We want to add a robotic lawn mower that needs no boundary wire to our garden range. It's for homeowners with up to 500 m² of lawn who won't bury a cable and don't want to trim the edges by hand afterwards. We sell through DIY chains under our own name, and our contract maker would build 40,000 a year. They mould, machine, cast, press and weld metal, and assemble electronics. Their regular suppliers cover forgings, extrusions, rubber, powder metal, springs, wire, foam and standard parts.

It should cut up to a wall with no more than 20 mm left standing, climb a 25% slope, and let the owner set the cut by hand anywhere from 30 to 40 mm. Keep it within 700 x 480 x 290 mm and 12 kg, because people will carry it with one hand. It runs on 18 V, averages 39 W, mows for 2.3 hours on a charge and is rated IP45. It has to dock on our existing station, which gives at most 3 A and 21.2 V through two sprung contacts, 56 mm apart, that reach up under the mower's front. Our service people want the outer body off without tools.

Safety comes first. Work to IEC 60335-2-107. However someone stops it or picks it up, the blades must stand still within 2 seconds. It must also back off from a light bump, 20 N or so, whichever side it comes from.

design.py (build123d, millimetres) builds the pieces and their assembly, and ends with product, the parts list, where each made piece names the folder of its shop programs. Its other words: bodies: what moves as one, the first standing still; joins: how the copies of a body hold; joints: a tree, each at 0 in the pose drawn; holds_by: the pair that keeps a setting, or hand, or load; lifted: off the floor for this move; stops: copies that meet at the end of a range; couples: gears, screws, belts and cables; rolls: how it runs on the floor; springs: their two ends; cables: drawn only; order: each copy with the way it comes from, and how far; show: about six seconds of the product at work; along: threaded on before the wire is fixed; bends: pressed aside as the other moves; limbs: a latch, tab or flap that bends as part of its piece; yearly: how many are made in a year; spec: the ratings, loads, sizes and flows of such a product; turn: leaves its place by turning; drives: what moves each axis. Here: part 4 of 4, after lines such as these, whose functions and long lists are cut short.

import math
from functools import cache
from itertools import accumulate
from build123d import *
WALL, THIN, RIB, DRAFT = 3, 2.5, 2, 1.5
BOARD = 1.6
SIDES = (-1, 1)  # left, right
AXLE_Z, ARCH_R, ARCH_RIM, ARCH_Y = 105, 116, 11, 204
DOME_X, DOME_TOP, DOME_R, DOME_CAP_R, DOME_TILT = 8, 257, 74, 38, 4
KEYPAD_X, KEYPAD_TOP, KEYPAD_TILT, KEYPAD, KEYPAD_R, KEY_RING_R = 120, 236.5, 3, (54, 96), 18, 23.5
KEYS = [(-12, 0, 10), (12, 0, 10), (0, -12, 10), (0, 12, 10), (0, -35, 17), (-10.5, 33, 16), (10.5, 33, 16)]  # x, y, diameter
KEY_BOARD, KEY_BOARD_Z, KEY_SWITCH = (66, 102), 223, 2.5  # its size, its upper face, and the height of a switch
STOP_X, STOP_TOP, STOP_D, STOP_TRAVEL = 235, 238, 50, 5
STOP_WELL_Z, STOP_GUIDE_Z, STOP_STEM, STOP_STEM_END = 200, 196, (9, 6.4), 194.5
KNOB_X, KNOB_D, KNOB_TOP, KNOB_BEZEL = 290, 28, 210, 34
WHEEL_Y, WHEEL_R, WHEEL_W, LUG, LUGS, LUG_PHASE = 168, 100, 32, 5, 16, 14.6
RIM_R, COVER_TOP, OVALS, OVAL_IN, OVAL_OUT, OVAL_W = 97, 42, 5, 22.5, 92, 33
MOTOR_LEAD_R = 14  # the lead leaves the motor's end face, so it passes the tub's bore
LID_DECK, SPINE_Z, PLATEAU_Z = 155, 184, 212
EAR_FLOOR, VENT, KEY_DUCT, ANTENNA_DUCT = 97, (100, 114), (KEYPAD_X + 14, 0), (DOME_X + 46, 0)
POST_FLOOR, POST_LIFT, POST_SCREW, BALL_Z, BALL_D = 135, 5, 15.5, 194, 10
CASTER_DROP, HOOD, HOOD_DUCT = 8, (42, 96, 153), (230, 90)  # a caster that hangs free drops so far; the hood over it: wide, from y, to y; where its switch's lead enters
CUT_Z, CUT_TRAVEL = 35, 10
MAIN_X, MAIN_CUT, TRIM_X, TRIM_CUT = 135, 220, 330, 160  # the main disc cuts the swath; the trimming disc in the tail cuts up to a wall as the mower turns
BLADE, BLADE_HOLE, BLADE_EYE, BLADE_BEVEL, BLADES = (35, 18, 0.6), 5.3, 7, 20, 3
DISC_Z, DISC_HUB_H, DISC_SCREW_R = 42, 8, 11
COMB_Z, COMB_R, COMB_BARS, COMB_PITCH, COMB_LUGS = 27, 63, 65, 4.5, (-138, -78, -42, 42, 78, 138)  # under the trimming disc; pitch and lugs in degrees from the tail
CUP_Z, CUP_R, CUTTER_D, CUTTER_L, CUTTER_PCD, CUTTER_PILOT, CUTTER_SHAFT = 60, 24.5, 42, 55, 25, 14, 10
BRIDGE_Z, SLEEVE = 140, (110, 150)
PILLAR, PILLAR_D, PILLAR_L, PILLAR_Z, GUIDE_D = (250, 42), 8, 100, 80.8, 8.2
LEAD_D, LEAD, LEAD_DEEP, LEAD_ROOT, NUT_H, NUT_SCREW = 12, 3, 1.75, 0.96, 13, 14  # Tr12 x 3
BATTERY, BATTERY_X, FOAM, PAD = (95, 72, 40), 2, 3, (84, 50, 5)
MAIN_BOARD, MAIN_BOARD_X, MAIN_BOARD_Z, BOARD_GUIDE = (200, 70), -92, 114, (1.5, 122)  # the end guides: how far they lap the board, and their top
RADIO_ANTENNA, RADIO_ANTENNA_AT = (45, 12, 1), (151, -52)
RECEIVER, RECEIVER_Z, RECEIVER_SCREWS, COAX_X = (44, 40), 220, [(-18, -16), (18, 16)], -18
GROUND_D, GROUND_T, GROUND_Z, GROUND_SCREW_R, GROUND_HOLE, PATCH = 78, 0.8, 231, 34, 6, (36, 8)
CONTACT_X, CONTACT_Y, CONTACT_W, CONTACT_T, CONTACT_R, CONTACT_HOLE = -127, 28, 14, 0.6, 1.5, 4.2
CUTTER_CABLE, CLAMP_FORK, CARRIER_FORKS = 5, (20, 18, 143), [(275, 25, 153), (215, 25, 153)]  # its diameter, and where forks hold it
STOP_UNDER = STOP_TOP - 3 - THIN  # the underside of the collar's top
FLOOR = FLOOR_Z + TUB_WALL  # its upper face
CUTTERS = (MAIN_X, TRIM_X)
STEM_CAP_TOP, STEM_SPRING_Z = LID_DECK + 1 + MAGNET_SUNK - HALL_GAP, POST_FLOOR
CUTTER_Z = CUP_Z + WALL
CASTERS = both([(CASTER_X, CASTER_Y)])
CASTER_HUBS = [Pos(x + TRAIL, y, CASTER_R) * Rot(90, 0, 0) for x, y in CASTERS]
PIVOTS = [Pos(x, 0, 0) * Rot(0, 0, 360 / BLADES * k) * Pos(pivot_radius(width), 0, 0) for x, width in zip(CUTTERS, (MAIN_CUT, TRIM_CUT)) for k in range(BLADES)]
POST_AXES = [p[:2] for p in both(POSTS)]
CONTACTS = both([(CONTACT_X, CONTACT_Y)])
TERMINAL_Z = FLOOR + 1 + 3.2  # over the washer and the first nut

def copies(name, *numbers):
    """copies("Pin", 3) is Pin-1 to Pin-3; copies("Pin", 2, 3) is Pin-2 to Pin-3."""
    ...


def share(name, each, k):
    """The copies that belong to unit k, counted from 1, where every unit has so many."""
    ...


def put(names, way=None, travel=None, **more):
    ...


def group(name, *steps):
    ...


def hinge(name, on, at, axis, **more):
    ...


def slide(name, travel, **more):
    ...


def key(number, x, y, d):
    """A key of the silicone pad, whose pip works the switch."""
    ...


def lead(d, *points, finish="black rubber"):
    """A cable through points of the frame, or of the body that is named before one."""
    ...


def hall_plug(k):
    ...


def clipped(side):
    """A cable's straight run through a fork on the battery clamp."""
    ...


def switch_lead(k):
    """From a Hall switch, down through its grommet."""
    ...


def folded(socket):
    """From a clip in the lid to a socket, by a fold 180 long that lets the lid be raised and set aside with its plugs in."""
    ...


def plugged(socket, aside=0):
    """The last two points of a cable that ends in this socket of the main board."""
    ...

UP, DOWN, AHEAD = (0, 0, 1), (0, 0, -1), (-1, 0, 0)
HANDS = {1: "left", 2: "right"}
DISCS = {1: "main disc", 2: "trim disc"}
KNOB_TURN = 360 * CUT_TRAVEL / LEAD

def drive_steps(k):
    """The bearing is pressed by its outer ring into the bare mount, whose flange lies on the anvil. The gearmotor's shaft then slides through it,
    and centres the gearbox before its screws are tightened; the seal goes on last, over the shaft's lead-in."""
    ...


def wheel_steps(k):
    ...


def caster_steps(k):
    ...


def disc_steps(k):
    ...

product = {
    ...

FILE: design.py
    "joins": [
        ["Stop cap-1", "Stop collar-1", "stake"], ["Vent-1", "Lid-1", "snap"],
        ["Port cover-1", "Nose-1", "snap"], ["Magnet-5", "Stop foot-1", "press"], *[[magnet, "Shell-1", "press"] for magnet in copies("Bump magnet", 2)],  # each magnet also sits behind a bead
        ["Antenna-1", "Ground plane-1", "glue"], ["Radio antenna-1", "Lid-1", "glue"], ["Battery pad-1", "Tub-1", "glue"], ["Battery pad-2", "Battery clamp-1", "glue"], ["Keypad seal-1", "Keypad board-1", "glue"],  # self-adhesive
        *[join for grommet in copies("Panel grommet", 8) for join in ([grommet, "Shell-1", "snap"], ["Top panel-1", grommet, "press"])],
        *[join for k in HANDS for join in ([f"Pillar-{k}", "Tub-1", "press"], [f"Grommet-{k}", "Lid-1", "snap"], [f"Tyre-{k}", f"Wheel-{k}", "overmould"])],
        *[join for k in DISCS for join in ([f"Cup tie-{k}", f"Bellows-{k}", "clamp"], [f"Bellows ring-{k}", f"Bellows-{k}", "press"])], *[[grommet, "Lid-1", "snap"] for grommet in copies("Lead grommet", 3)],
        *[[f"{name}-{k}", f"Motor mount-{k}", "press"] for k in HANDS for name in ("Axle bearing outer", "Shaft seal")],
        *[[f"Axle bearing inner-{k}", f"Wheel shaft-{k}", "glue"] for k in HANDS],  # medium-strength anaerobic retaining compound, metered onto the degreased seat and cured on the bench: it keeps the ring from creeping
        *[[f"Wheel cover-{k}", f"Wheel-{k}", "snap"] for k in HANDS],
        *[[oval, f"Wheel cover-{k}", "stake"] for k in HANDS for oval in share("Oval", OVALS, k)],
        *[[ring, f"Caster wheel-{k}", "press"] for k in HANDS for ring in share("Caster bearing outer", 2, k)],  # moulded seats, from tight to 0.1 loose; spacer and retainer hold the pair against its shoulders
        *[[bush, "Tub-1", "press"] for bush in copies("Stem bush", 4)],
        *[join for k in HANDS for join in ([f"Stem cap-{k}", f"Caster stem-{k}", "press"], [f"Magnet-{5 + k}", f"Stem cap-{k}", "press"])],
        *[[ring, f"Caster stem-{k}", "press"] for k in HANDS for ring in share("Retainer", 2, k)],
        *[[insert, name.capitalize() + "-1", "press"] for k, name in DISCS.items() for insert in share("Insert", BLADES, k)],  # knurled, and set with heat
        *[[f"{a}-{k}", f"{b}-{k}", how] for k in range(1, 5) for a, b, how in (("Magnet", "Plunger", "press"), ("Ball socket", "Ball stud", "snap"), ("Post boot", "Ball stud", "press"))],
        *[[f"Collision spring-{k}", f"{name}-{k}", "press"] for k in range(1, 5) for name in ("Plunger", "Ball stud")],  # wound on, 0.4 tight, and drawn as it opens
    ],
    "joints": [
        *[hinge(f"{hand} wheel", "frame", (0, SIDES[k - 1] * WHEEL_Y, AXLE_Z), (0, -1, 0)) for k, hand in HANDS.items()],
        *[{**hinge(f"{hand} swivel", "frame", (*CASTERS[k - 1], EAR_FLOOR), UP), "type": "turn-slide", "range": {"slide": [-CASTER_DROP, 0], "turn": [-180, 180]}, "holds_by": "load", "lifted": True} for k, hand in HANDS.items()],
        *[hinge(f"{hand} caster", f"{hand} swivel", CASTER_HUBS[k - 1].position, (0, -1, 0)) for k, hand in HANDS.items()],
        hinge("knob", "frame", (KNOB_X, 0, KNOB_TOP), DOWN, range=[-KNOB_TURN, KNOB_TURN], holds_by=["Spindle seal-1", "Lid-1"]),
        slide("carrier", [-CUT_TRAVEL, CUT_TRAVEL], at=[*PILLAR, BRIDGE_Z]),
        *[hinge(name, "carrier", (CUTTERS[k - 1], 0, DISC_Z), DOWN) for k, name in DISCS.items()],  # they run both ways; a flat on each shaft takes the torque
        *[hinge(f"blade {k + 1}", DISCS[k // BLADES + 1], place.position + Vector(0, 0, CUT_Z), UP) for k, place in enumerate(PIVOTS)],
        slide("stop", [-STOP_TRAVEL, 0], at=[STOP_X, 0, STOP_WELL_Z]),
        slide("shell", [0, POST_LIFT], at=[*POST_AXES[0], POST_FLOOR]),  # it also gives some 2 mm sideways on its posts, which the bump sensors read
    ],
    "stops": [
        {"joint": "carrier", "at": -CUT_TRAVEL, "between": ["Carrier-1", "Tub-1"]}, {"joint": "carrier", "at": CUT_TRAVEL, "between": ["Carrier-1", "Lid-1"]},
        {"joint": "stop", "at": -STOP_TRAVEL, "between": ["Stop collar-1", "Console-1"]}, {"joint": "stop", "at": 0, "between": ["Stop foot-1", "Console-1"]},
        {"joint": "shell", "at": 0, "between": ["Plunger-1", "Lid-1"]}, {"joint": "shell", "at": POST_LIFT, "between": ["Plunger-1", "Post cap-1"]},
        *[{"joint": f"{hand} swivel.slide", "at": at, "between": pair} for k, hand in HANDS.items()
          for at, pair in ((0, [f"Stem collar-{k}", f"Stem bush-{2 * k - 1}"]), (-CASTER_DROP, [f"Retainer-{2 * k - 1}", f"Stem bush-{2 * k}"]))],
    ],
    "couples": [{"follows": "carrier", "drive": "knob", "ratio": LEAD / 360, "between": ["Lead nut-1", "Spindle-1"]}],
    "springs": [
        {"copy": "Stop spring-1", "from": ["frame", [STOP_X, 0, STOP_WELL_Z]], "to": ["stop", [STOP_X, 0, STOP_UNDER]]},
        *[{"copy": f"Lift spring-{k + 1}", "from": ["shell", [x, y, POST_FLOOR + WALL]], "to": ["frame", [x, y, LID_DECK]]} for k, (x, y) in enumerate(POST_AXES)],
        *[{"copy": f"Lift spring-{4 + k}", "from": [f"{hand} swivel", [*CASTERS[k - 1], STEM_SPRING_Z]], "to": ["frame", [*CASTERS[k - 1], LID_DECK - WALL]]} for k, hand in HANDS.items()],
    ],
    "limbs": [key(k + 1, KEYPAD_X + x, y, d) for k, (x, y, d) in enumerate(KEYS)],
    "bends": [[f"Bellows-{k}", "Carrier-1"] for k in DISCS],
    "rolls": {"along": list(AHEAD), "wheels": [[f"{hand} {joint}", f"{name}-{k}"] for k, hand in HANDS.items() for joint, name in (("wheel", "Tyre"), ("caster", "Caster wheel"))]},
    "drives": [
        *[{"joint": f"{hand} wheel", "by": [f"Gearbox-{k}", f"Wheel shaft-{k}"], "rated": 4.5, "peak": 8, "speed": 210} for k, hand in HANDS.items()],
        *[{"joint": name, "by": [f"Cutter motor-{k}", f"Cutter shaft-{k}"], "rated": 0.095, "peak": 0.17, "speed": 15000} for k, name in DISCS.items()],
    ],
    # Rails: VBAT, 18 V (15 to 21) from the battery, fused at 15 A; VMOT, VBAT behind the drives' switch, 12 A at the peak;
    #   +5V, 1 A, stepped down from VBAT or CHARGE; +3V3, 0.7 A, from +5V. The on/off key or the station wakes the converter, and the controller holds it on.
    #   CHARGE, 3 A and 21.2 V at most from the station, through the two contacts, a switch, a shunt and a diode: 4.19 V a cell. The switch is open unless the
    #   controller closes it, which it does from 5 to 45 C at the pack's thermistor and until the current has fallen to 0.25 A.
    # Wheel motors (1.5 A, 2.6 A at the peak) and cutter motors (1.8 A, 3.2 A): an 8 A driver each on the main board, which limits its motor to 3.5 A, with a shunt
    #   that the controller reads, and one 8-core cable each with the three phases, the three Hall signals, +5V and ground. There is no friction brake and no fan.
    # Stop button and casters: a magnet under each Hall switch. Shell posts: a magnet over each Hall board. Each has two channels and a 4-core lead, and says "run"
    #   only while its magnet is near: a lost magnet or a broken core stops the mower. The button, a raised shell, or both casters hanging free (however the mower is
    #   picked up) clear a latch, whatever the controller does: the drivers short the motors at once (7 A; the discs stand within 1.8 s, even hot), and the drives' switch
    #   opens after 2 to 7 s. Only the start key sets the button's latch again. The controller reads the second channels, and stops for one caster that stays down.
    # Keypad board: 7-core cable, I2C, the start key and the on/off key. Receiver board: 6-core cable, with a serial port, time pulse and fix signal; it feeds the antenna
    #   through the coaxial lead. The RTK corrections come from the gateway by an 868 MHz radio on the main board, whose antenna lies under the console.
    # Bump sensors: two three-axis Hall sensors on the main board (+3V3, I2C) read the shell's two bump magnets through the closed lid. Shell and nose are the bumper: when
    #   they shift or turn so that any post is 1 mm off its rest, the controller stops the wheels and backs away. A lost magnet or a silent sensor stops the mower.
    # The inertial sensor, the frost sensor and the buzzer are on the main board. A knock on the skirt is felt as a jolt, or by the wheels' currents.
    "cables": [
        lead(5, (BATTERY_X - BATTERY[0] / 2, -26, 103), (-58, -28, 104), *plugged("battery"), finish="red rubber"),
        *[lead(2.4, (CONTACT_X + 17, y, TERMINAL_Z + 2.3), (MAIN_BOARD_X - 10, y, TERMINAL_Z), (MAIN_BOARD_X - 4, y - 8 * side, FLOOR + 1.8), (MAIN_BOARD_X + 5, y - 16 * side, FLOOR + 1.6), (-78, 10 * side - 4, FLOOR + 6),
               (-68, 4 * side - 16, 90), (-60, 2 * side - 36, 92), *plugged("contacts", 2 * side), finish=colour) for (_, y), side, colour in zip(CONTACTS, SIDES, ("red rubber", "black rubber"))],
        *[lead(5, *[(x, side * y, AXLE_Z + MOTOR_LEAD_R + up) for x, y, up in ((0, 47.5, 0), (-1, 42, 1.5), (-10, 35, 11), (-28, 44, 20), (-50, 66, 22))], *plugged(f"{HANDS[k]} wheel")) for k, side in zip(HANDS, SIDES)],
        lead(CUTTER_CABLE, ("carrier", (MAIN_X - 15, 0, CUTTER_Z + CUTTER_L)), ("carrier", (MAIN_X - 15, 0, 152)), (98, -8, 178), (66, -16, 166), *clipped(-1), *plugged("main cutter")),
        lead(CUTTER_CABLE, ("carrier", (TRIM_X - 12, 9, CUTTER_Z + CUTTER_L)), ("carrier", (TRIM_X - 12, 9, 140)), ("carrier", (298, 25, 153)), *[("carrier", place) for place in CARRIER_FORKS],
             ("carrier", (190, 25, 153)), ("carrier", (150, 24, 156)), (100, 22, 180), (66, 20, 166), *clipped(1), *plugged("trim cutter")),
        lead(3, hall_plug(0), (-112, -40, 115), (-112, 50, 115), (-122, 60, 115), (-126, 48, 104), (-124, -40, 98), (-114, -52, 96), (-104, -40, 94), (-104, 90, 92), (-92, 112, 92), (-66, 106, 90), *plugged("front lift")),  # folded in the nose
        lead(3, hall_plug(1), (-104, 42, 119), (-101, 28, 119), (-101, -40, 119), (-101, -50, 111), (-101, -40, 103), (-104, 90, 103), (-92, 112, 105), (-66, 106, 116), *plugged("right front lift")),  # folded behind the other
        lead(3, hall_plug(2), (156, -114, 113), (138, -100, 118), (118, -80, 145), (98, -76, 180), *folded("left rear lift")),
        lead(3, hall_plug(3), (156, 114, 113), (138, 100, 118), (118, 80, 145), (98, 76, 180), *folded("rear lift")),
        lead(3, *switch_lead(0), (221, -88, 138), (196, -74, 142), (168, -48, 170), (152, 0, 184), (130, 46, 188), (96, 59, 190), *folded("left caster")),
        lead(3, *switch_lead(1), (221, 88, 138), (196, 76, 142), (150, 68, 174), (100, 68, 189), *folded("right caster")),
        lead(3, *switch_lead(2), (225, 37, 168), (200, 44, 170), (160, 50, 180), (100, 50, 189), *folded("stop")),
        lead(3, (*KEY_DUCT, KEY_BOARD_Z - BOARD - 4), (*KEY_DUCT, PLATEAU_Z - 8), (130, 6, 191), (100, 30, 190), *folded("keypad")),
        lead(3, (DOME_X + RECEIVER[0] / 2, 0, RECEIVER_Z + BOARD + 2), (ANTENNA_DUCT[0] - 9, 0, RECEIVER_Z + 4), (*ANTENNA_DUCT, PLATEAU_Z - 2), (58, 2, 196), (78, 14, 190), (88, 32, 185), *folded("receiver")),
        lead(1.1, (RADIO_ANTENNA_AT[0], RADIO_ANTENNA_AT[1], PLATEAU_Z - WALL - RADIO_ANTENNA[2]), (142, -50, 197), (120, -46, 190), *folded("radio")),
        lead(1.1, (DOME_X, 0, GROUND_Z + GROUND_T), (DOME_X + 3, 0, GROUND_Z - 3.5), *[(DOME_X + x, y, GROUND_Z - 4) for x, y in ((18, -8), (10, -24), (-12, -25), (-26, -10))], (DOME_X + COAX_X, 0, RECEIVER_Z + BOARD + 1.5)),  # plugged with the plane held aside
    ],
    "order": [
        put("Tub-1"), put(copies("Pillar", 2), UP, 70), put(copies("Bellows", 2), UP, 70), put(copies("Bellows ring", 2), UP, 30), put(copies("Ring screw", 8), UP, 35),
        group("cutting unit", put("Carrier-1"), put(copies("Cutter seal", 2), UP, 95), *[put([f"Cutter motor-{k}", f"Cutter shaft-{k}"], UP, 110) for k in DISCS], put("Lead nut-1", UP, 15), put(copies("Nut screw", 2), UP, 20),
              put("Spindle-1", UP, 30, lead=LEAD, at=[KNOB_X, 0, BRIDGE_Z]), put("Spindle seal-1", UP, 25)),
        put("@cutting unit", UP, 140), put(copies("Cup tie", 2), in_place="tied"), put("Guard-1", DOWN, 30), put(copies("Cutter screw", 6), DOWN, 30),  # the ties are drawn with the carrier on its lower stop, clear below the floor
        *[step for k in HANDS for step in drive_steps(k)],
        *[step for k in HANDS for step in caster_steps(k)],
        *[put(copies(name, 2), DOWN, 20) for name in ("Contact seal", "Charging contact", "Contact screw")], *[put(copies(name, 2), UP, 70) for name in ("Contact sleeve", "Contact washer", "Contact nut", "Ring terminal", "Terminal nut")],
        put("Battery pad-1", UP, 70), put("Battery-1", UP, 70),
        group("clamp", put("Battery clamp-1"), put("Battery pad-2", DOWN, 25)), put("@clamp", UP, 50), put(copies("Clamp screw", 2), UP, 55),
        put("Main board-1", UP, 70), put("Seal-1", UP, 70), put("Skirt-1", UP, 170), put(copies("Skirt screw", 6), UP, 25), put(copies("Lift spring", 5, 6), UP, 20),
        group("stop button", put("Stop collar-1"), put("Stop cap-1", UP, 10)), group("stop foot", put("Stop foot-1"), put("Magnet-5", UP, 10)),
        group("keypad and stop", put("Console-1"), put("Keypad-1", DOWN, 60), put("Keypad board-1", DOWN, 50), put(copies("Keypad screw", 4), DOWN, 45), put("Keypad seal-1", DOWN, 45),
              put("Hall switch-3", UP, 40), put(copies("Switch screw", 5, 6), UP, 40), put("Stop spring-1", UP, 45),
              put("@stop button", UP, 50), put("@stop foot", DOWN, 20), put("Stop screw-1", DOWN, 25)),
        group("handle", put("Handle-1"), put("Loop-1", UP, 50), put(copies("Grip screw", 2), DOWN, 20)),
        *[group(f"post {k}", put(f"Plunger-{k}"), put(f"Magnet-{k}", DOWN, 10), put(f"Lift spring-{k}", UP, 35), put(f"Post cap-{k}", UP, 30), put(f"Post seal-{k}", DOWN, 25), put(f"Collision spring-{k}", UP, 15), put(f"Ball stud-{k}", UP, 15)) for k in range(1, 5)],
        group("antenna", put("Ground plane-1"), put("Antenna-1", UP, 10)),
        group("upper chassis", put("Lid-1"), put("Vent-1", UP, 15), put(copies("Grommet", 2), UP, 15), put(copies("Lead grommet", 3), UP, 15), *[put(f"@post {k}", UP, 30) for k in range(1, 5)], put(copies("Post screw", 8), UP, 20),
              put(copies("Post boot", 4), UP, 45), put(copies("Hall switch", 2), UP, 15), put(copies("Switch screw", 4), UP, 20), put(copies("Hall board", 4), DOWN, 55), put(copies("Hall screw", 8), DOWN, 55), put("Radio antenna-1", DOWN, 80),
              put("Receiver board-1", UP, 20), put(copies("Receiver screw", 2), UP, 20), put("@antenna", UP, 10), put(copies("Ground screw", 4), UP, 15),
              put("Dome seal-1", UP, 30), put("Dome-1", UP, 35), put(copies("Dome screw", 4), DOWN, 90), put("@keypad and stop", UP, 75), put(copies("Console screw", 6), DOWN, 90),
              put("@handle", UP, 80), put(copies("Handle screw", 10), DOWN, 90)),
        put("@upper chassis", UP, 80), put(copies("Case screw", 14), UP, 30),
        put("Knob-1", path=[[0, 0, 24], [-8, 0, 0], [0, 0, 50]]), put("Knob screw-1", UP, 60),
        *[step for k in DISCS for step in disc_steps(k)], put("Comb-1", DOWN, 20), put(copies("Comb screw", len(COMB_LUGS)), DOWN, 25),
        *[step for k in HANDS for step in wheel_steps(k)],
        # Panel and shell, with the nose, come last, and pull off by hand for service.
        group("body", put("Shell-1"), put(copies("Bump magnet", 2), DOWN, 15), put("Nose-1", DOWN, 125), put(copies("Nose screw", 2), DOWN, 120), put("Port cover-1", AHEAD, 30),
              put(copies("Ball socket", 4), UP, 20), put(copies("Panel grommet", 8), UP, 15)),
        put("@body", UP, 230),
        put("Top panel-1", path=[[0, 0, 16], [22, 0, 0], [0, 0, 80]]),
    ],
    "show": [
        {"move": {"knob": -KNOB_TURN}, "seconds": 1.2},
        {"move": {"roll": 500, "main disc": 1440, "trim disc": 1440}, "seconds": 3, "steady": True},
        {"move": {"left swivel.turn": 70, "right swivel.turn": 70, "main disc": 2160, "trim disc": 2160}, "seconds": 1, "steady": True},
        {"move": {"stop": -STOP_TRAVEL}, "seconds": 0.4},
        {"move": {"stop": 0}, "seconds": 0.4},
    ],
    "spec": {"size": [630, 430, 260], "grams": 10800, "volts": 18, "watts": 39, "ip": 45, "run_hours": 2.3},
}
